**Background**

Builders of packing lines need to know when a carton, an opaque bottle or a shiny tin passes a point on a conveyor. They want an M18 cylindrical photoelectric sensor, supplied with its cable, that looks across the line at a prism reflector and switches when its light is interrupted. It goes into the M18 brackets that their machines already have.

**Goals**

- Work with the reflector 0.2 to 3.5 m away and answer within 1 ms.
- Never take a shiny tin for the reflector.
- Show the fitter, standing behind it, both the signal and the output state.
- Run on 10 to 30 V DC, draw under 30 mA unloaded and switch 100 mA, PNP. The user chooses light-on or dark-on when wiring.
- Survive a reversed supply or a shorted output.
- Reach screw terminals 1.8 m away, with core colours to IEC 60947-5-2.

**Constraints**

- Thread M18 x 1, 6g, at least 30 mm long, for nuts of 24 mm across flats tightened to 15 N m. The nuts must also pass over the rear.
- At most 75 mm long without the free cable. Some sensors ride on light swinging brackets, so mass without cable stays under 65 g.
- A straight cable pull of 80 N must not reach the joints inside.
- IP67, -20 to +50 °C, wiped with a damp cloth.
- 100,000 a year at a works cost of at most €9.
- The maker turns metal, moulds small plastics and assembles electronics. Its boring tools reach 20 mm into an end. Its line has no station for focusing individual sensors.

# The design

### What the bracket and the line demand

- **Nuts:** with a nut factor of 0.2, 15 N m gives 15 / (0.2 × 0.018) = 4.2 kN along the barrel.
- **Cable:** 80 N, straight back.
- **Water:** 1 m depth is 0.01 N/mm². On a 15.2 mm bore that is only 1.8 N, so sealing matters more than strength.
- **Optics:** focus must come from moulded parts, since nobody will adjust it.

### Choosing the layout

| Question | Chosen | Alternative, and why it loses |
|---|---|---|
| Light paths | Two lenses side by side | One lens with a beam splitter: half the light is lost at each pass, and another part needs aligning |
| Shiny tins | Crossed polarisers | Plain lenses: a mirror-like tin returns the beam just as the reflector does |
| Electronics | One board along the axis, 37 x 11.8 mm | 12 mm discs: 113 mm² each against about 400 mm² a side, so four discs and joints between them |
| Barrel | Nickel-plated brass | Plastic: the nuts' 106 MPa breaks common grades. Stainless: slower to turn, against the €9 limit |
| Rear closure | Clear resin behind a snap cap | Gasket and screwed cap: more pieces and labour, and joints left free to shake |
| Inner connections | Solder | Plugs: cost and room for joints that are never reopened |

### Two narrow beams without adjustment

The lens axes lie 2.7 mm either side of the barrel's axis. Each acrylic asphere is 4.1 mm across with a 5 mm vertex radius. At an index of 1.489 its focal length is 5 / 0.489 = 10.2 mm. A 0.6 mm stop at the focus gives a spread of 0.6 / 10.2 = 0.059 rad, or 3.4°. Twice the focal length would halve that, but would bring the sensor to about 76.6 mm, over the limit.

Lens seat and stops belong to one black holder, so one moulding sets the focus. A 0.3 mm error would blur the focus by 4.1 × 0.3 / 10.2 = 0.12 mm, a fifth of the stop.

The emitter's film passes light polarised square to its straight edge; the receiver's passes light along it. The reflector's prisms change the polarisation, so some of their light passes the second film. A mirror-like surface leaves it unchanged, and it is blocked. A 1 mm black divider runs from the holder through the lens plate and 0.3 mm into the window, to cut down the light that crosses from emitter to receiver through the plastic.

### A thin barrel that takes the nuts

The weakest clamped section is the thread root, 16.77 mm, over the 15.2 mm front bore. Its area is 39.5 mm², so tension is 4170 / 39.5 = 106 MPa. The full nut torque would add about 50 MPa of shear, or 137 MPa combined. The tube must therefore be bought with a yield strength above 200 MPa.

The middle keeps the tube's own 14 mm bore. A 12 mm bore would add about 12 g, taking the sensor over 65 g, and would not pass the board and shield. Only the ends are bored, 10 mm deep, and two resin grooves reach 16 mm in from the rear.

The plain rear is 16.6 mm, or 16.8 mm with its label. That passes a nut's 16.9 mm minor diameter.

### Sealing both ends

Gluing the window to the barrel would put the bond in the wet. Instead an O-ring sits on the window's 13.7 mm skirt. Its 1 mm cord is held in a 0.75 mm gap: about 24% squeeze after stretch, with the groove 70% full. The window's glued lap lies behind it, in the dry.

Resin fills the rear. Black seals behind the diodes first close the optical bores against resin and stray light.

### Holding the cable

Resin bonds 4.9 mm of the 4 mm jacket, an area of π × 4 × 4.9 = 62 mm². At an estimated 2 MPa that holds 123 N. A brass ring crimped on the jacket is embedded too. The barrel's grooves stop the resin block: one has 18 mm² of face, so 80 N gives 4.4 MPa. The cores have slack between jacket and board.

The cable leaves 1.6 mm off centre, above the board. A central 9.2 mm bush head would leave less than 1.6 mm beside it inside the cap, too little for the 1.8 mm filling holes.

### Signals and lamps

The emitter is pulsed at about 45 mA for 10 µs in every 200 µs, a mean of 2.3 mA. Four agreeing pulses take 0.8 ms. A series diode blocks a reversed supply, and the output limits its current in a short. The fourth core selects light-on or dark-on.

Two lamps at the board's rear look back through clear resin and cap. Their centres lie 5.2 mm from the cable's axis, outside the bush head's 4.6 mm radius, though the head hides their inner corners from straight behind.

### Pieces and how they are made

| Piece | Material | Process and what it asks |
|---|---|---|
| Barrel | Brass C360, nickel plated | Turned from tube in two set-ups; short bores, lead-ins |
| Window, twin lens | Acrylic | Injection moulded in polished tools; gates away from the beams |
| Optic holder | ABS, black | Injection moulded; draft, cored body |
| Rear cap | PC, clear | Injection moulded; slits and holes along the pull |
| Cable bush | TPU | Injection moulded; sloped barb that strips from the tool |
| Polariser, analyser | Acetate | Die cut; different corner radii tell them apart |
| Shield | Copper | Stamped and closed over a mandrel, varnished |
| Board | FR4 | Etched, parts placed by machine, reflowed |
| Light seals, potting | Cast epoxy | Metered pouring; an inlet and a vent |
| Label | Polyester film | Die cut, wrapped round the plain rear |

Bought: 660 nm LED and PIN photodiode in 3 mm packages, O-ring 13.5 x 1, crimp ring, four-core 0.2 mm² PVC cable, drain wire and packing tie.

### Building from the cable inward

1. Solder the diodes to the tested board, seat them in the holder and pour the light seals.
2. Stick the films on the lens. Bond lens and window to the holder, then fit the O-ring.
3. Snap the bush into the cap. Thread both on the cable, then barrel, shield and ring.
4. Strip the cable, crimp the ring and solder the cores. Slide the shield forward and solder its drain wire.
5. Push this module into the barrel's front until its collar meets the shoulder.
6. Snap in the cap and fill with resin, rear end up.
7. Test, label, coil and tie.

### Check against the brief

| Target | Verdict |
|---|---|
| Reflector at 0.2 to 3.5 m | To be tested |
| Answer within 1 ms | To be tested; 0.8 ms planned |
| Shiny tins rejected | To be tested; film axes must be within 2° of square |
| Signal and output seen from behind | Line of sight met: the centres of both lamps lie outside the bush head; brightness to be tested |
| 10 to 30 V, 100 mA PNP, wiring faults | To be tested |
| Under 30 mA unloaded | To be tested; 0.4 W / 24 V = 17 mA expected |
| Light-on or dark-on | To be tested; the fourth core carries the choice |
| Terminals 1.8 m away, IEC colours | Met: 2 m outside the bush; brown, blue and black as the standard sets |
| M18 x 1, at least 30 mm | Met: 38 mm; gauge after plating |
| 15 N m on the nuts | Met by calculation, 137 MPa, with tube above 200 MPa yield |
| Nuts pass the rear | Met, but thinly: 16.8 mm over the label, 0.1 mm less than the nut's minor diameter, so 16.6 mm must be the turned rear's upper limit, nickel included |
| At most 75 mm | Met: 66.4 mm from window to bush |
| Under 65 g | Met: 57 g |
| 80 N cable pull | To be tested; the bond to PVC is an estimate |
| IP67, -20 to +50 °C | To be tested |
| Damp cloth | Met; solvents must be kept off the acrylic |
| At most €9 | Not costed; pieces and labour must be priced at 100,000 a year before release. Brass, soldered joints and the snap cap serve it |
| 20 mm boring reach | Met: 16 mm |
| No focusing station | Met: the holder sets lens and stops |

White card close to the sensor scatters light that the films can't fully reject; I estimate a fourteenth of the far reflector's return, to be tested. If a white carton still passes for the reflector, the 0.6 mm stops must be made smaller. I accept some weak spots. The barrel wall is only 0.6 mm at the cap's groove, though this lies behind the thread. The lamps can't be seen from the front, and a potted sensor can't be repaired.

design.py (build123d, millimetres) builds the pieces and their assembly, and ends with product, the parts list, where each made piece names the folder of its shop programs. Its other words: bodies: what moves as one, the first standing still; joins: how the copies of a body hold; flexible: thin and springy; order: each copy with the way it comes from, and how far; show: about six seconds of the product at work; stands: false if it is held, hung or bolted down; mounted: what a wall, door or bench holds; in_place: wound, tied or threaded where it sits; yearly: how many are made in a year; spec: the ratings, loads, sizes and flows of such a product; harnesses: wires and cables with their ends, holds and runs, cut to length.

FILE: design.py
from math import radians, sqrt, tan

from build123d import *

# Round pieces are built along Z, front end first. A size that ends in _AT counts from the barrel's front face.

DRAFT, INSIDE_R = 0.6, 0.4
SLOPE = tan(radians(DRAFT))

# Barrel: thread M18 x 1 - 6g (ISO 965) for a sensor bracket to IEC 60947-5-2
THREAD_D, PITCH, THREAD_L, THREAD_CHAMFER = 18, 1, 38, 0.7
BARREL_L, REAR_D, REAR_CHAMFER = 62, 16.6, 0.25
BORE, FRONT_BORE, REAR_BORE, SEAT_L = 14, 15.2, 14.7, 10
GROOVE_D, GROOVE_L = 15.4, 1.7  # for the cap's barbs
KEY_D, KEY_L, KEYS_AT = 14.8, 1.5, (46, 49)  # grooves that the resin shrinks tight in
LEAD_IN, LEAD_IN_L = 0.35, 1.1  # 18 degrees (ISO 3601-2), wider than the fitted O-ring and the barbs
LABEL_T, LABEL_L, LABEL_AT, LABEL_WRAP = 0.1, 23.3, 38.2, 356

# Window: a cup whose rim stands just proud of the barrel, with the O-ring on its skirt
RIM_D, RIM_H = 15.7, 0.4
WINDOW_D, WINDOW_T, WINDOW_BORE, SKIRT_D, SKIRT_L, KEYWAY_L = 15, 1.7, 11.7, 13.7, 1.5, 0.4
ORING_BORE, ORING_CORD = 13.5, 1

# Optics: two parallel channels, each with a stop at the focus of its lens
CHANNEL = 2.7  # from the barrel's axis
FILM_D, FILM_T, POLARISER_CORNER, ANALYSER_CORNER = 11.2, 0.2, 0.5, 1.5
PLATE_D, PLATE_T, PLATE_DRAFT, LENS_D, LENS_R, INDEX = 11.4, 1.2, 2, 4.1, 5, 1.489
DIVIDER_T, DIVIDER_W, PLAY = 1, 7, 0.1
END_PLAY = 0.3  # behind the window and before the diodes
CONIC = INDEX**2 - 1  # a hyperbola, which has no spherical aberration
LENS_SAG = [(r, (sqrt(LENS_R**2 + CONIC * r**2) - LENS_R) / CONIC) for r in (LENS_D * i / 12 for i in range(7))]
LENS_RISE = LENS_SAG[-1][1]
FOCUS = LENS_R / (INDEX - 1)
FILM_AT = WINDOW_T - RIM_H + END_PLAY
HOLDER_AT = FILM_AT + FILM_T + PLATE_T

# Emitter and receiver: T-1 package
DIODE_D, DIODE_L, FLANGE_D, FLANGE_T = 3, 4.2, 3.8, 1
LEG, LEG_L, LEG_PITCH = 0.5, 5.5, 2.54

# Optic holder, lengths from its front face
HOLDER_L, NOSE_D, NOSE_L, COLLAR_D, TAIL_D = 19.5, 11.6, 3.5, 15, 12.9
CONE_MOUTH, CONE_END, STOP_MOUTH, STOP_D, STOP_T = 4.3, 3, 1.6, 0.6, 1
DIODE_SEAT, FLANGE_SEAT = 3.2, 4.2
CORE_D, CORE_CLEAR, CORE_CORNER, CORE_FLOOR = 10, 6.2, 0.7, 1.3
SLOT_W, SLOT_L, SLOT_LEAD_IN = 1, 1.5, 0.3
COLLAR_AT = HOLDER_AT + NOSE_L
COLLAR_END = SEAT_L - HOLDER_AT
STOP_Z = round(LENS_RISE + FOCUS - STOP_T, 1)
FLANGE_Z = STOP_Z + STOP_T + END_PLAY + DIODE_L
DIODE_AT = HOLDER_AT + FLANGE_Z

# Cable: grey PVC with four cores, coloured to IEC 60947-5-2
CABLE_D, WIRE_MM2 = 4, 0.2
WIRES = {  # net and amps, from pin 1 of J1 on
    "brown": ("VIN", 0.13),  # 10 to 30 V, for the sensor and its load
    "blue": ("GND", 0.03),
    "black": ("OUT", 0.1),  # PNP output
    "pink": ("MODE", 0.001),  # light-on or dark-on
}

# Board and shield; pads are (along, across) from the middle of the board's front edge
BOARD_L, BOARD_W, BOARD_T = 37, 11.8, 0.8
NOTCH_L, NOTCH_W, BOARD_CORNER = 8, 4.4, 0.8  # the cable lies in the notch, and each prong carries an indicator
BOARD_AT = HOLDER_AT + HOLDER_L - SLOT_L
BOARD_MID = -(LEG + BOARD_T) / 2  # the diodes' legs lie flat on its top
WIRE_HOLE, WIRE_ROW, WIRE_PITCH = 0.8, 22.5, 2.1
WIRE_PADS = {core: (WIRE_ROW, (1.5 - i) * WIRE_PITCH) for i, core in enumerate(WIRES)}
DRAIN_PAD, DRAIN_D, DRAIN_LAP = (29.5, 3.6), 0.9, 1.5
SHIELD_BORE, SHIELD_T, SHIELD_L, SHIELD_AT, SHIELD_WRAP = 12.8, 0.1, 34, 14, 356
ROOMS = {  # the room that each package takes in the resin
    "R0402": (1.6, 0.7, 0.4), "C0402": (1.6, 0.7, 0.6), "R0805": (2.9, 1.5, 0.8), "C0805": (2.9, 1.5, 1.2),
    "SIDE_LED": (2.5, 1.8, 1.2), "SOD123": (3.9, 1.8, 2.5), "SOT323": (2.7, 2.2, 1.2), "SOT23": (3.4, 2.9, 1.9),
    "SOT23_8": (3.7, 2.9, 1.9), "SOIC8": (6.9, 4.9, 1.9), "SOT363": (2.7, 2.2, 1.2), "SOT89": (5.2, 4.6, 1.9),
}
TOP_SIDE = {  # package: each part's x, y and turn
    "R0402": {"R2": (9, 1.5, 180), "R3": (5.8, -1.9, 270), "R4": (8, -0.15, 0), "R5": (11.35, -2.5, 90),
              "R6": (10.6, -4.85, 180), "R7": (8.5, -4.85, 180), "R8": (24.6, -3.7, 270), "R9": (25.8, -3.7, 90),
              "R10": (32, -4.9, 0), "R18": (11.2, 2.4, 180)},
    "C0402": {"C1": (4.7, -1.9, 270), "C2": (5.9, -0.15, 0), "C3": (5.8, -4, 270), "C4": (10.1, -0.15, 0),
              "C5": (13.3, 1.45, 0)},
    "R0805": {"R1": (6.1, 4.3, 180)},
    "C0805": {"C6": (20.2, 3.6, 270), "C7": (13.6, 3.8, 90), "C8": (9.8, 4.3, 0)},
    "SOT323": {"Q1": (6.1, 1.85, 180)},
    "SOT23": {"Q2": (28.5, -4, 0), "U3": (17, 3.8, 0)},
    "SOT23_8": {"U1": (8.6, -2.5, 0)},
    "SOIC8": {"U2": (15.8, -1.9, 0)},
}
UNDERSIDE = {  # likewise
    "R0402": {"R11": (12, -3.9, 0), "R13": (14.7, -2.4, 180), "R15": (10.6, 1.5, 180),
              "R16": (33.4, 4.8, 0), "R17": (14.7, -3.5, 0)},
    "R0805": {"R12": (14.7, -0.1, 270), "R14": (12.6, 1.4, 270)},
    "SIDE_LED": {"D6": (35.6, 4.05, 90), "D7": (35.6, -4.05, 90)},
    "SOD123": {"D3": (18.6, 4, 0), "D4": (25.7, 2.3, 270), "D5": (25.7, -2.3, 270), "D8": (18.6, 1.4, 0)},
    "SOT363": {"Q4": (12, -1.8, 0)},
    "SOT89": {"Q3": (18.7, -2.8, 0)},
}

# Rear cap
CAP_D, CAP_BORE, CAP_WALL, CAP_MOUTH = 14.6, 12.5, 2, 0.3
CAP_BARB_D, CAP_BARB_L, CAP_BARB_LAND, ARM_W, SLIT_W = 15.3, 1.5, 0.4, 3.5, 1.2
BUSH_HOLE, FILL_D, FILL_PITCH, FILL_Y = 6.5, 1.8, 4, -4.2
CAP_AT = BARREL_L - SEAT_L

# Cable bush: it stands off centre, above the board
BUSH_OFFSET, HEAD_D, HEAD_L, HEAD_ROUND = 1.6, 9.2, 4, 0.8
RIB_W, RIB_H, RIB_L, RIB_ANGLE = 0.7, 0.25, 3.3, 115
NECK_D, BEAD_R, BUSH_BORE, BUSH_MOUTH = 6.3, 0.3, 3.7, 0.6
BARB_D, BARB_L, BARB_BACK, BARB_LAND = 7.2, 1.6, 0.3, 0.4

# Cable and its coil, in the product's coordinates
AXIS_HEIGHT = 26
JACKET_AT, RING_AT = 50.5, 53  # resin grips the jacket before and behind the ring
RING_D, RING_BORE, RING_L = 4.8, 3.6, 3  # strain relief, as crimped
ARCH_L, DRAIN_L = 9.5, 6  # free lengths of the cores and the drain wire
ARCH = [(0, 2.2), (1.7, 3.8), (4.1, 3.8), (5.8, 1.85)]  # the cores' slack, behind their pads and above the board
TIE_CENTRE, TIE_HEADING, STRAND_PITCH = (-1.5, -33.5, 9), 54, 4.2
TIE_W, TIE_T, TIE_RIDGE, TIE_TAIL, TIE_TAIL_TURN = 4, 0.3, 0.9, 16.5, (0, 37, -7.5)
TIE_SLOTS = [150, 210, 270, 30, None, 330, 90]  # where each turn passes the tie: six lie round one in the middle
TURNS = [  # from the bush to the free end; 2 m with the tails
    [(78.5, -1, 23.5), (90.5, -9, 10.5), (90.5, -25.5, 3.5), (79.5, -39.5, 5.5), (65.5, -47, 9),
     (53, -52, 11.5), (39.5, -57, 14), (27, -62.5, 16.5), (4.5, -63.5, 15.5), (-3.5, -53, 13)],
    [(24.5, -21, 8), (42, -12, 4), (65.5, -9.5, 3.5), (78.5, -23, 3.5), (74, -43.5, 2),
     (58, -57, 3), (38.5, -65, 4), (17.5, -66.5, 5), (-1, -51, 6)],
    [(21, -17.5, 3), (44, -5.5, 2), (71, -7.5, 3), (85.5, -31, 8), (74.5, -54, 8),
     (54, -68.5, 4.5), (30.5, -79, 5.5), (5.5, -78.5, 7), (-9, -58, 5.5)],
    [(14, -14, 4), (34.5, 0, 5.5), (58, 0.5, 11.5), (80, -12.5, 16.5), (83.5, -36, 14.5),
     (68, -56.5, 12.5), (47.5, -70, 9), (24, -78.5, 10), (-3, -74, 12), (-14.5, -53.5, 12.5)],
    [(14, -14, 9.5), (37, -4, 7), (61.5, -4.5, 11), (78.5, -19, 14), (75.5, -42.5, 12),
     (58, -59.5, 7.5), (37, -71, 6), (12.5, -73.5, 8), (-6, -57, 9)],
    [(17.5, -17.5, 7.5), (38.5, -9, 7), (62.5, -9.5, 10), (75, -28, 14.5), (66.5, -50.5, 14),
     (49, -65, 12.5), (30.5, -76.5, 14), (8.5, -82, 14), (-12, -71.5, 11), (-15.5, -50.5, 8)],
    [(9, -13, 6.5), (28.5, -2.5, 9), (53, -6.5, 13.5), (67, -26, 15), (61.5, -48.5, 14.5),
     (45, -64, 15.5), (25.5, -74, 16), (1.5, -73, 15), (-9.5, -55.5, 13.5)],
    [(13.5, -14.5, 15.5), (32, 0, 15), (56.5, 3, 16), (79.5, -3.5, 15), (92, -23, 16),
     (85, -48, 11), (67.5, -65, 8), (47.5, -77, 4), (23.5, -82, 2)],
]
FAN, FAN_HEADING = (0.5, -73.5, 2.5), 130  # where the free cores part
TAILS = {  # equally long and cut square, for the user's terminals
    "brown": [(-4.5, -61, 5.5), (-1.5, -48.5, 9), (6, -38, 8.5), (14, -29.5, 6), (22.5, -21, 2.5)],
    "blue": [(-9, -64, 3.5), (-15.5, -53, 5), (-19, -40, 6), (-19.5, -28, 4.5), (-19.5, -16, 0.5)],
    "black": [(-8, -63.5, 1.5), (-14, -52, 1), (-16, -39, 2), (-13.5, -26, 4), (-9.5, -15, 6)],
    "pink": [(-7, -62, 2.5), (-10.5, -49.5, 1), (-8.5, -36.5, 0.5), (-3, -25, 0.5), (3, -14.5, 0.5)],
}

CHANNELS = [(CHANNEL, 0), (-CHANNEL, 0)]
UPWARD, DOWNWARD = (Align.CENTER, Align.CENTER, Align.MIN), (Align.CENTER, Align.CENTER, Align.MAX)


def make_barrel():
    """Threaded tube with a seat and a shoulder at each end, a groove for the cap's barbs and two for the resin."""
    crest, rear, front, back = THREAD_D / 2, REAR_D / 2, FRONT_BORE / 2, REAR_BORE / 2
    with BuildPart() as barrel:
        with BuildSketch(Plane.XZ):
            Polygon(
                (crest - THREAD_CHAMFER, 0), (crest, THREAD_CHAMFER), (crest, THREAD_L - THREAD_CHAMFER),
                (rear, THREAD_L), (rear, BARREL_L - REAR_CHAMFER), (rear - REAR_CHAMFER, BARREL_L),
                (back + LEAD_IN, BARREL_L), (back, BARREL_L - LEAD_IN_L), (back, CAP_AT + GROOVE_L),
                (GROOVE_D / 2, CAP_AT + GROOVE_L), (GROOVE_D / 2, CAP_AT), (BORE / 2, CAP_AT),
                (BORE / 2, SEAT_L), (front, SEAT_L), (front, LEAD_IN_L), (front + LEAD_IN, 0), align=None)
            with Locations(*((0, z) for z in KEYS_AT)):
                Rectangle(KEY_D / 2, KEY_L, align=Align.MIN, mode=Mode.SUBTRACT)
        revolve(axis=Axis.Z)
    return barrel.part


def wrap(bore, thickness, length, angle):
    """A film wrapped round Z, with its seam toward -Y."""
    with BuildPart() as film:
        with BuildSketch(Plane.XZ.rotated((0, 0, 90 - angle / 2))):
            with Locations((bore / 2, 0)):
                Rectangle(thickness, length, align=Align.MIN)
        revolve(axis=Axis.Z, revolution_arc=angle)
    return film.part


def make_label():
    return wrap(REAR_D, LABEL_T, LABEL_L, LABEL_WRAP)


def make_shield():
    return wrap(SHIELD_BORE, SHIELD_T, SHIELD_L, SHIELD_WRAP)


def make_window():
    """Red filter cup. It carries the O-ring, so that its glued lap on the holder's nose stays dry.
    The divider keys it with its line of flow along a film's axis, where moulding stress leaks no light."""
    rim, wall, skirt, bore = RIM_D / 2, WINDOW_D / 2, SKIRT_D / 2, WINDOW_BORE / 2
    floor, step = WINDOW_T - RIM_H, COLLAR_AT - SKIRT_L
    with BuildPart() as window:
        with BuildSketch(Plane.XZ) as section:
            Polygon(
                (0, -RIM_H), (rim, -RIM_H), (rim - SLOPE * RIM_H, 0), (wall, LEAD_IN_L),
                (wall - SLOPE * (step - LEAD_IN_L), step), (skirt, step), (skirt, COLLAR_AT),
                (bore + INSIDE_R, COLLAR_AT), (bore, COLLAR_AT - INSIDE_R),  # this chamfer takes the spare glue
                (bore - SLOPE * (COLLAR_AT - INSIDE_R - floor), floor), (0, floor), align=None)
            fillet(section.vertices().sort_by_distance((bore, floor))[0], INSIDE_R)
        revolve(axis=Axis.Z)
        with BuildSketch(Plane.XY.offset(floor)):
            SlotOverall(DIVIDER_W + 2 * PLAY, DIVIDER_T + PLAY, rotation=90)
        extrude(amount=-KEYWAY_L, taper=PLATE_DRAFT, mode=Mode.SUBTRACT)
    return window.part


def polarising_film(corner):
    with BuildPart() as film:
        with BuildSketch() as outline:
            Circle(FILM_D / 2)
            split(bisect_by=Plane.YZ.offset(DIVIDER_T / 2 + PLAY))
            fillet([v for v in outline.vertices() if abs(v.Y) > CHANNEL], corner)
        extrude(amount=FILM_T)
    return film.part


def make_polariser():
    """The emitter's film: its axis is square to the straight edge."""
    return polarising_film(POLARISER_CORNER)


def make_analyser():
    """The receiver's film, known by its rounder corners: its axis runs along the straight edge."""
    return polarising_film(ANALYSER_CORNER)


def make_twin_lens():
    """Two plano-convex aspheric lenses, joined by a web at each end of the divider's gap."""
    with BuildPart() as dome:
        with BuildSketch(Plane.XZ):
            with BuildLine():
                curve = Spline([(r, LENS_RISE - sag) for r, sag in LENS_SAG])
                Polyline(curve @ 1, (0, 0), curve @ 0)
            make_face()
        revolve(axis=Axis.Z)
    with BuildPart() as lens:
        with BuildSketch():
            Circle(PLATE_D / 2)
            SlotOverall(DIVIDER_W + PLAY, DIVIDER_T + PLAY, rotation=90, mode=Mode.SUBTRACT)
        extrude(amount=PLATE_T, taper=PLATE_DRAFT)
        with Locations(Plane.XY.offset(PLATE_T)), Locations(*CHANNELS):
            add(dome.part)
    return lens.part


def make_optic_holder():
    """Two light-tight bores, each with a lens in front, a stop, and a diode behind.
    The stops keep both fields so narrow that near white card returns far less than the reflector at 4 m."""
    nose, collar, tail = NOSE_D / 2, COLLAR_D / 2, TAIL_D / 2
    collar_end = collar - SLOPE * (COLLAR_END - NOSE_L)
    seat, flange = DIODE_SEAT / 2, FLANGE_SEAT / 2
    with BuildPart() as channel:
        with BuildSketch(Plane.XZ):
            Polygon(
                (0, 0), (CONE_MOUTH / 2, 0), (CONE_END / 2, STOP_Z), (STOP_MOUTH / 2, STOP_Z),
                (STOP_D / 2, STOP_Z + STOP_T), (seat, STOP_Z + STOP_T), (seat + SLOPE * DIODE_L, FLANGE_Z),
                (flange, FLANGE_Z), (flange + SLOPE * (HOLDER_L - FLANGE_Z), HOLDER_L), (0, HOLDER_L), align=None)
        revolve(axis=Axis.Z)
    with BuildPart() as cores:  # they even out the walls and key the holder into the resin
        for z in (CORE_FLOOR, HOLDER_L):
            lean = SLOPE * (HOLDER_L - z)
            with BuildSketch(Plane.XY.offset(z)) as outline:
                Circle(CORE_D / 2 - lean)
                with Locations(*CHANNELS):
                    Circle(CORE_CLEAR / 2 + lean, mode=Mode.SUBTRACT)
                split(bisect_by=Plane.XZ)
                fillet(outline.vertices(), CORE_CORNER - lean)
        loft(ruled=True)
        mirror(about=Plane.XZ)
    with BuildPart() as holder:
        with BuildSketch(Plane.XZ) as section:
            Polygon(
                (0, 0), (nose - SLOPE * NOSE_L, 0), (nose, NOSE_L), (collar, NOSE_L), (collar_end, COLLAR_END),
                (tail, COLLAR_END), (tail - SLOPE * (HOLDER_L - COLLAR_END), HOLDER_L), (0, HOLDER_L), align=None)
            fillet([section.vertices().sort_by_distance(root)[0] for root in ((nose, NOSE_L), (tail, COLLAR_END))], INSIDE_R)
        revolve(axis=Axis.Z)
        with Locations(*CHANNELS):
            add(channel.part, mode=Mode.SUBTRACT)
        with BuildSketch():  # the divider reaches into the window's keyway
            SlotOverall(DIVIDER_W, DIVIDER_T, rotation=90)
        extrude(amount=-(PLATE_T + FILM_T + END_PLAY + KEYWAY_L - PLAY), taper=DRAFT)
        add(cores.part, mode=Mode.SUBTRACT)
        with BuildSketch(Plane.YZ), Locations((BOARD_MID, HOLDER_L)):  # slot for the board, and its lead-in
            Rectangle(SLOT_W, 2 * SLOT_L)
            RegularPolygon(SLOT_W / 2 + SLOT_LEAD_IN, 4)
        extrude(amount=tail, both=True, mode=Mode.SUBTRACT)
    return holder.part


def make_oring():
    with BuildPart() as ring:
        Torus((ORING_BORE + ORING_CORD) / 2, ORING_CORD / 2)
    return ring.part


def make_diode():
    """Emitter or receiver, looking toward -Z; the flange's front is at z = 0."""
    with BuildPart() as diode:
        with Locations((0, 0, DIODE_D / 2 - DIODE_L)):
            Sphere(DIODE_D / 2)
            Cylinder(DIODE_D / 2, DIODE_L - DIODE_D / 2, align=UPWARD)
        Cylinder(FLANGE_D / 2, FLANGE_T, align=UPWARD)
        with Locations((0, 0, FLANGE_T)), GridLocations(LEG_PITCH, 0, 2, 1):
            Box(LEG, LEG, LEG_L, align=UPWARD)
    return diode.part


def make_light_seal():
    """Black resin behind a diode, so that no light crosses from emitter to receiver through the clear potting."""
    depth = HOLDER_L - SLOT_L - FLANGE_Z - FLANGE_T
    with BuildPart() as seal:
        Cone(FLANGE_SEAT / 2 + SLOPE * FLANGE_T, FLANGE_SEAT / 2 + SLOPE * (FLANGE_T + depth), depth, align=UPWARD)
        with GridLocations(LEG_PITCH, 0, 2, 1):
            Box(LEG, LEG, LEG_L, align=UPWARD, mode=Mode.SUBTRACT)
    return seal.part


def make_board():
    with BuildPart() as board:
        with BuildSketch() as outline:
            Rectangle(BOARD_L, BOARD_W, align=(Align.MIN, Align.CENTER))
            with Locations((BOARD_L, 0)):
                Rectangle(2 * NOTCH_L, NOTCH_W, mode=Mode.SUBTRACT)
            fillet(outline.vertices().filter_by_position(Axis.X, WIRE_ROW, BOARD_L), BOARD_CORNER)
            with Locations(*WIRE_PADS.values(), DRAIN_PAD):
                Circle(WIRE_HOLE / 2, mode=Mode.SUBTRACT)
        extrude(amount=BOARD_T)
    return board.part


def make_rear_cap():
    """Clear cup with two snap arms; the indicators shine through its floor. It clears the board at any angle."""
    floor, outside, barb = SEAT_L - CAP_WALL, CAP_D / 2, CAP_BARB_D / 2
    tip = outside - SLOPE * CAP_BARB_L
    with BuildPart() as barbs:
        with BuildSketch(Plane.XZ):
            Polygon((0, 0), (tip, 0), (barb, CAP_BARB_L - CAP_BARB_LAND), (barb, CAP_BARB_L), (0, CAP_BARB_L), align=None)
        revolve(axis=Axis.Z)
        Box(ARM_W + SLIT_W, REAR_D, SEAT_L, mode=Mode.INTERSECT)
    with BuildPart() as cap:
        with BuildSketch(Plane.XZ):
            Polygon((0, 0), (tip, 0), (outside, CAP_BARB_L), (outside - SLOPE * (SEAT_L - CAP_BARB_L), SEAT_L), (0, SEAT_L),
                    align=None)
        revolve(axis=Axis.Z)
        add(barbs.part)
        with BuildSketch(Plane.XZ) as room:
            Polygon((0, 0), (CAP_BORE / 2 + CAP_MOUTH, 0), (CAP_BORE / 2, CAP_MOUTH), (CAP_BORE / 2 - SLOPE * floor, floor),
                    (0, floor), align=None)
            fillet(room.vertices().sort_by_distance((outside, floor))[0], INSIDE_R)
        revolve(axis=Axis.Z, mode=Mode.SUBTRACT)
        with BuildSketch(Plane.XZ) as slits:  # they free the arms, and let the resin round the cap
            with Locations((0, floor / 2)), GridLocations(ARM_W + SLIT_W, 0, 2, 1):
                Trapezoid(SLIT_W, floor, 90 - DRAFT)
            fillet(slits.vertices().group_by(Axis.Y)[-1], INSIDE_R)
        extrude(amount=barb, both=True, mode=Mode.SUBTRACT)
        with BuildSketch(Plane.XY.offset(floor)):
            with Locations((0, BUSH_OFFSET)):
                Circle(BUSH_HOLE / 2)
            with Locations((0, FILL_Y)), GridLocations(FILL_PITCH, 0, 2, 1):  # resin inlet and vent
                Circle(FILL_D / 2)
        extrude(amount=CAP_WALL, mode=Mode.SUBTRACT)
    return cap.part


def make_cable_bush():
    """The head bears on the cap at z = 0; two beads seal in its wall and the barb catches behind it.
    The bore's rounded mouth leads the jacket in, and leaves no edge for it to bend over."""
    bore, neck, barb, head = BUSH_BORE / 2, NECK_D / 2, BARB_D / 2, HEAD_D / 2
    tip, crest = -CAP_WALL - BARB_L, -CAP_WALL - BARB_BACK  # the barb's back slopes, so that it strips from its mould
    with BuildPart() as bush:
        with BuildSketch(Plane.XZ) as section:
            Polygon((bore, tip), (neck, tip), (barb, crest - BARB_LAND), (barb, crest), (neck, -CAP_WALL),
                    (neck, 0), (head, 0), (head, HEAD_L), (bore, HEAD_L), align=None)
            fillet(section.vertices().group_by(Axis.Y)[-1].sort_by(Axis.X)[-1], HEAD_ROUND)
            fillet(section.vertices().sort_by_distance((bore, HEAD_L))[0], BUSH_MOUTH)
            with Locations((neck, -CAP_WALL / 2)), GridLocations(0, CAP_WALL / 2, 1, 2):
                Circle(BEAD_R)
        revolve(axis=Axis.Z)
        with PolarLocations(head + RIB_H - RIB_W / 2, 2, start_angle=RIB_ANGLE):
            Cylinder(RIB_W / 2, RIB_L, align=UPWARD)
    return bush.part


def jacket_room():
    """The room that the cable's jacket takes in the resin."""
    with BuildPart() as jacket:
        Cylinder(CABLE_D / 2, BARREL_L - JACKET_AT, align=UPWARD)
    return jacket.part


def make_crimp_ring():
    with BuildPart() as ring:
        Cylinder(RING_D / 2, RING_L, align=UPWARD)
        Hole(RING_BORE / 2)
    return ring.part


def make_packing_tie():
    """Flat twist tie with a wire along its middle, closed round the bundle, with one end standing off."""
    # The twist under the bundle is left out
    corner = (CABLE_D + TIE_T) / 2
    with BuildSketch() as bundle:
        RegularPolygon(STRAND_PITCH, 6, rotation=30)
        offset(amount=corner)
    underside = Pos(0, -STRAND_PITCH - corner)
    with BuildSketch() as section:
        Rectangle(TIE_T, TIE_W)
        Circle(TIE_RIDGE / 2)
    with BuildPart() as tie:
        with BuildSketch(underside * Plane.YZ.location):
            add(section.sketch)
        sweep(path=bundle.wire())
        with BuildSketch(underside * Rot(*TIE_TAIL_TURN) * Plane.YZ.location):
            add(section.sketch)
        extrude(amount=TIE_TAIL)
    return tie.part


# Places in the barrel
HOLDER_PLACE = Pos(0, 0, HOLDER_AT)
EMITTER_PLACE, RECEIVER_PLACE = (Pos(x, y, DIODE_AT) for x, y in CHANNELS)
SEAL_PLACES = [Pos(x, y, DIODE_AT + FLANGE_T) for x, y in CHANNELS]
BOARD_PLACE = Plane((0, BOARD_MID - BOARD_T / 2, BOARD_AT), x_dir=(0, 0, 1), z_dir=(0, 1, 0)).location
SHIELD_PLACE = Pos(0, 0, SHIELD_AT)
CAP_PLACE = Pos(0, 0, CAP_AT)
BUSH_PLACE = Pos(0, BUSH_OFFSET, BARREL_L)
JACKET_PLACE = Pos(0, BUSH_OFFSET, JACKET_AT)
RING_PLACE = Pos(0, BUSH_OFFSET, RING_AT)


def make_potting():
    """Clear resin in the holder's cores and all the room behind its collar, flush with the cap at inlet and vent."""
    # The board's parts lie in plain boxes; the wires' channels and the film that wicks round the cap are left out
    adhesive = wrap(SHIELD_BORE - 4 * PLAY, 2 * PLAY, HOLDER_AT + HOLDER_L - SHIELD_AT, SHIELD_WRAP)  # under the shield
    embedded = [HOLDER_PLACE * make_optic_holder(), BOARD_PLACE * make_board(), SHIELD_PLACE * make_shield(),
                EMITTER_PLACE * make_diode(), RECEIVER_PLACE * make_diode(), CAP_PLACE * make_rear_cap(),
                BUSH_PLACE * make_cable_bush(), JACKET_PLACE * jacket_room(), RING_PLACE * make_crimp_ring(),
                SHIELD_PLACE * adhesive, *(place * make_light_seal() for place in SEAL_PLACES)]
    deepest = HOLDER_AT + CORE_FLOOR
    with BuildPart() as resin:
        with Locations((0, 0, deepest)):
            Cylinder(BORE / 2, BARREL_L - deepest, align=UPWARD)
        with Locations(*((0, 0, z) for z in KEYS_AT)):
            Cylinder(KEY_D / 2, KEY_L, align=UPWARD)
        for piece in embedded:
            add(piece, mode=Mode.SUBTRACT)
        for side, z, align in ((TOP_SIDE, BOARD_T, UPWARD), (UNDERSIDE, 0, DOWNWARD)):
            for package, parts in side.items():
                with Locations(*(BOARD_PLACE * Pos(x, y, z) * Rot(0, 0, turn) for x, y, turn in parts.values())):
                    Box(*ROOMS[package], align=align, mode=Mode.SUBTRACT)
    return resin.solids().sort_by(SortBy.VOLUME)[-1]  # the closed optical bores stay empty


FRONT, REAR, ABOVE = (-1, 0, 0), (1, 0, 0), (0, 0, 1)
SENSOR = Pos(0, 0, AXIS_HEIGHT) * Plane.YZ.location
TIE = Pos(*TIE_CENTRE) * Rot(0, 0, TIE_HEADING) * Plane.YZ.location


def point(place, x=0, y=0, z=0):
    return (place * Pos(x, y, z)).position


def course(points, start, end):
    """A smooth curve through points, which leaves along start and arrives along end."""
    return Spline(*points, tangents=[Vector(way).normalized() for way in (start, end)], tangent_scalars=(1, 1))


def dressed(start, length, points, end):
    return {"via": [start, length, *points, end], "dressed": True}


def laid_along(start, curves, end, step=6):
    """A run that follows curves."""
    path = Wire(curves)
    count = round(path.length / step)
    return dressed(start, round(path.length), [path @ (i / count) for i in range(1, count)], end)


def lead_harness():
    """One length of cable, stripped at both ends: soldered through the board, gripped by ring and bush, coiled and tied."""
    jacket, grip, mouth = point(SENSOR * JACKET_PLACE), point(SENSOR * BUSH_PLACE), point(SENSOR * BUSH_PLACE, z=HEAD_L)
    arch = [point(SENSOR * BOARD_PLACE, WIRE_ROW + behind, 0, BOARD_T + above) for behind, above in ARCH]
    through, onward = (Vector(REAR).rotate(Axis.Z, heading) for heading in (TIE_HEADING, FAN_HEADING))
    slots = [point(TIE) if angle is None else point(TIE * Rot(0, 0, angle), STRAND_PITCH) for angle in TIE_SLOTS]
    stops = [(mouth, REAR), *((slot, through) for slot in slots), (FAN, onward)]
    coil = [course([a, *turn, b], leave, arrive) for turn, (a, leave), (b, arrive) in zip(TURNS, stops, stops[1:])]
    middle = TIE_SLOTS.index(None) + 1
    tails = {core: course([FAN, *tail], onward, Vector(tail[-1]) - tail[-2]) for core, tail in TAILS.items()}
    pins = [(str(pin), core, *WIRES[core]) for pin, core in enumerate(WIRES, 1)]
    return {
        "name": "Lead", "after": "Crimp ring-1",
        "ends": {"J1": {"board": "Board-1", "ref": "J1"},
                 "jacket": {"by": "strip", "at": jacket, "along": REAR},
                 "fan": {"by": "strip", "at": FAN, "along": onward},
                 **{core: {"by": "open", "at": tail @ 1, "out": -(tail % 1)} for core, tail in tails.items()}},
        "holds": {"ring": {"by": "Crimp ring-1", "at": point(SENSOR * RING_PLACE, z=RING_L / 2), "along": REAR},
                  "bush": {"by": "Cable bush-1", "at": grip, "along": REAR, "after": "@rear end"},
                  "tie": {"by": "Packing tie-1", "at": TIE_CENTRE, "along": through, "after": "Packing tie-1"}},
        "runs": [dressed("J1", ARCH_L, arch, "jacket"),
                 ["jacket", RING_AT + RING_L / 2 - JACKET_AT, "ring", BARREL_L - RING_AT - RING_L / 2, "bush"],
                 laid_along("bush", [Line(grip, mouth), *coil[:middle]], "tie"),
                 laid_along("tie", coil[middle:], "fan"),
                 *(laid_along("fan", [tail], core) for core, tail in tails.items())],
        "cables": [{"kind": f"4x{WIRE_MM2} grey PVC sensor cable", "d": CABLE_D, "from": "jacket", "to": "fan",
                    "cores": [[net, pin, pin, core, amps] for pin, core, net, amps in pins]}],
        "wires": [[net, *ends, f"{WIRE_MM2} mm2 thin wall {core}", amps]  # the cable's own cores, beyond its jacket
                  for pin, core, net, amps in pins for ends in ((f"J1.{pin}", f"jacket.{pin}"), (f"fan.{pin}", f"{core}.1"))],
    }


def drain_harness():
    """From 0 V to a lap joint inside the shield's rim, above the pad and 4 mm ahead of it; PTFE bears the iron at both ends."""
    pad = point(SENSOR * BOARD_PLACE, *DRAIN_PAD, BOARD_T)
    height = sqrt(((SHIELD_BORE - DRAIN_D) / 2) ** 2 - pad.Y**2)
    lap = point(SENSOR * SHIELD_PLACE, pad.Y, height, SHIELD_L - DRAIN_LAP)
    return {
        "name": "Drain", "after": "Shield-1",  # soldered to the foil beforehand, and to the board once the shield is on
        "ends": {"J2": {"board": "Board-1", "ref": "J2"},
                 "foil": {"on": "Shield-1", "by": "solder", "at": lap, "out": REAR}},
        "runs": [dressed("J2", DRAIN_L, [(pad.X, pad.Y, lap.Z)], "foil")],
        "wires": [["GND", "J2.1", "foil.1", "AWG26 PTFE white", 0.001]],
    }


if __name__ == "__main__":
    diode, light_seal = make_diode(), make_light_seal()
    assembly = Compound(children=[
        SENSOR * make_barrel(),  # Barrel-1
        SENSOR * make_window(),  # Window-1
        SENSOR * Pos(0, 0, FILM_AT) * make_polariser(),  # Polariser-1
        SENSOR * Pos(0, 0, FILM_AT) * Rot(0, 0, 180) * make_analyser(),  # Analyser-1
        SENSOR * Pos(0, 0, FILM_AT + FILM_T) * make_twin_lens(),  # Twin lens-1
        SENSOR * HOLDER_PLACE * make_optic_holder(),  # Optic holder-1
        SENSOR * Pos(0, 0, COLLAR_AT - SKIRT_L / 2) * make_oring(),  # O-ring-1
        SENSOR * EMITTER_PLACE * diode,  # Emitter LED-1
        SENSOR * RECEIVER_PLACE * diode,
        *[SENSOR * place * light_seal for place in SEAL_PLACES],  # Light seal
        SENSOR * BOARD_PLACE * make_board(),  # Board-1
        SENSOR * SHIELD_PLACE * make_shield(),  # Shield-1
        SENSOR * CAP_PLACE * make_rear_cap(),  # Rear cap-1
        SENSOR * BUSH_PLACE * make_cable_bush(),  # Cable bush-1
        SENSOR * RING_PLACE * make_crimp_ring(),  # Crimp ring-1
        SENSOR * make_potting(),  # Potting-1
        SENSOR * Pos(0, 0, LABEL_AT) * make_label(),  # Label-1
        TIE * make_packing_tie(),  # Packing tie-1
    ])

product = {
    "name": "M18 retro-reflective photoelectric sensor",
    "yearly": 100000,
    "pieces": {
        "Barrel": {"folder": "barrel", "material": "brass C360", "finish": "nickel",
                   "threads": [{"male": True, "d": THREAD_D, "pitch": PITCH, "from": [0, 0, 0], "to": [0, 0, THREAD_L]}]},
        "Window": {"folder": "window", "material": "acrylic", "finish": "clear red"},
        "Polariser": {"folder": "polariser", "material": "acetate", "finish": "clear grey"},
        "Analyser": {"folder": "analyser", "material": "acetate", "finish": "clear grey"},
        "Twin lens": {"folder": "twin_lens", "material": "acrylic", "finish": "clear"},
        "Optic holder": {"folder": "optic_holder", "material": "ABS", "finish": "black plastic"},
        "Light seal": {"folder": "light_seal", "material": "cast epoxy", "finish": "black plastic"},
        "Board": {"folder": "board", "material": "FR4", "finish": "green plastic"},
        "Shield": {"folder": "shield", "material": "copper", "finish": "copper"},
        "Rear cap": {"folder": "rear_cap", "material": "PC", "finish": "clear"},
        "Cable bush": {"folder": "cable_bush", "material": "TPU", "finish": "black rubber"},
        "Potting": {"folder": "potting", "material": "cast epoxy", "finish": "clear"},
        "Label": {"folder": "label", "material": "polyester film", "finish": "#b9b796 plastic"},
        "O-ring": {"bought": f"ORING {ORING_BORE}x{ORING_CORD}", "material": "rubber NBR"},
        "Emitter LED": {"bought": "red LED 660 nm, T-1 3 mm, 2 V, 100 mA pulsed", "finish": "clear red", "grams": 0.1},
        "Photodiode": {"bought": "silicon PIN photodiode, T-1 3 mm", "finish": "clear", "grams": 0.1},
        "Crimp ring": {"bought": f"crimp ring for {CABLE_D} mm cable, {RING_L} long", "material": "brass C260", "finish": "brass"},
        "Packing tie": {"bought": "twist tie 4 mm, coated wire", "material": "PVC", "finish": "#1c5cc8 plastic", "flexible": True},
    },
    "bodies": {"sensor": ["Barrel-1"]},
    "joins": [
        ["Window-1", "Optic holder-1", "glue"],
        ["Twin lens-1", "Optic holder-1", "glue"],
        ["Polariser-1", "Twin lens-1", "glue"],  # self-adhesive, laid on in a jig by their straight edges
        ["Analyser-1", "Twin lens-1", "glue"],
        ["Emitter LED-1", "Optic holder-1", "glue"],
        ["Photodiode-1", "Optic holder-1", "glue"],
        ["Light seal-1", "Optic holder-1", "glue"],
        ["Light seal-2", "Optic holder-1", "glue"],
        ["Emitter LED-1", "Board-1", "solder"],
        ["Photodiode-1", "Board-1", "solder"],
        ["Shield-1", "Optic holder-1", "glue"],
        ["Rear cap-1", "Barrel-1", "snap"],
        ["Cable bush-1", "Rear cap-1", "snap"],
        ["Label-1", "Barrel-1", "glue"],
        *[["Potting-1", copy, "glue"] for copy in ("Barrel-1", "Optic holder-1", "Board-1", "Rear cap-1", "Crimp ring-1")],
    ],
    "harnesses": [lead_harness(), drain_harness()],
    "order": [
        {"put": ["Barrel-1"]},
        {"group": "optics", "steps": [
            {"put": ["Twin lens-1"]},
            {"put": ["Polariser-1", "Analyser-1"], "from": FRONT, "travel": 8}]},
        {"group": "electronics", "steps": [  # a jig holds the diodes by their flats while they are soldered
            {"put": ["Board-1"]},
            {"put": ["Emitter LED-1", "Photodiode-1"], "from": ABOVE, "travel": 8}]},
        {"group": "rear end", "steps": [  # threaded on the cable, with the barrel, before it is stripped and crimped
            {"put": ["Rear cap-1"]},
            {"put": ["Cable bush-1"], "from": REAR, "travel": 8}]},
        {"group": "module", "steps": [
            {"put": ["Optic holder-1"]},
            {"put": ["@electronics"], "from": REAR, "travel": 12},
            {"put": ["Light seal-1", "Light seal-2"], "in_place": "poured"},
            {"put": ["@optics"], "from": FRONT, "travel": 8},
            {"put": ["Window-1"], "from": FRONT, "travel": 8},
            {"put": ["O-ring-1"], "from": REAR, "travel": 60},  # over the collar on a cone, once the glue has set
            {"put": ["Crimp ring-1"], "from": ABOVE, "travel": 10},  # crimped on the lead, whose cores drop into J1
            {"put": ["Shield-1"], "from": REAR, "travel": 55}]},
        {"put": ["@module"], "from": FRONT, "travel": 70},  # the window then rests on a pad until the resin has cured
        {"put": ["@rear end"], "from": REAR, "travel": 16},  # slid along the cable, which is held behind it
        {"put": ["Potting-1"], "in_place": "poured"},
        {"put": ["Label-1"], "in_place": "wound"},  # stuck on from the flat, not rolled beforehand
        {"put": ["Packing tie-1"], "in_place": "tied"},
    ],
    "show": [{"light": True, "seconds": 2}, {"light": False, "seconds": 1}, {"light": True, "seconds": 3}],
    "stands": False,
    "mounted": ["Barrel-1"],
    "spec": {"mates": [["Barrel-1", "sensor M18"]], "volts": 24, "watts": 0.4, "ip": 67, "grams": 57,  # without the coil
             "loads": [{"on": "Crimp ring-1", "newtons": 80, "way": REAR}]},  # cable pull to IEC 60947-5-2, 20 N a mm of diameter
}
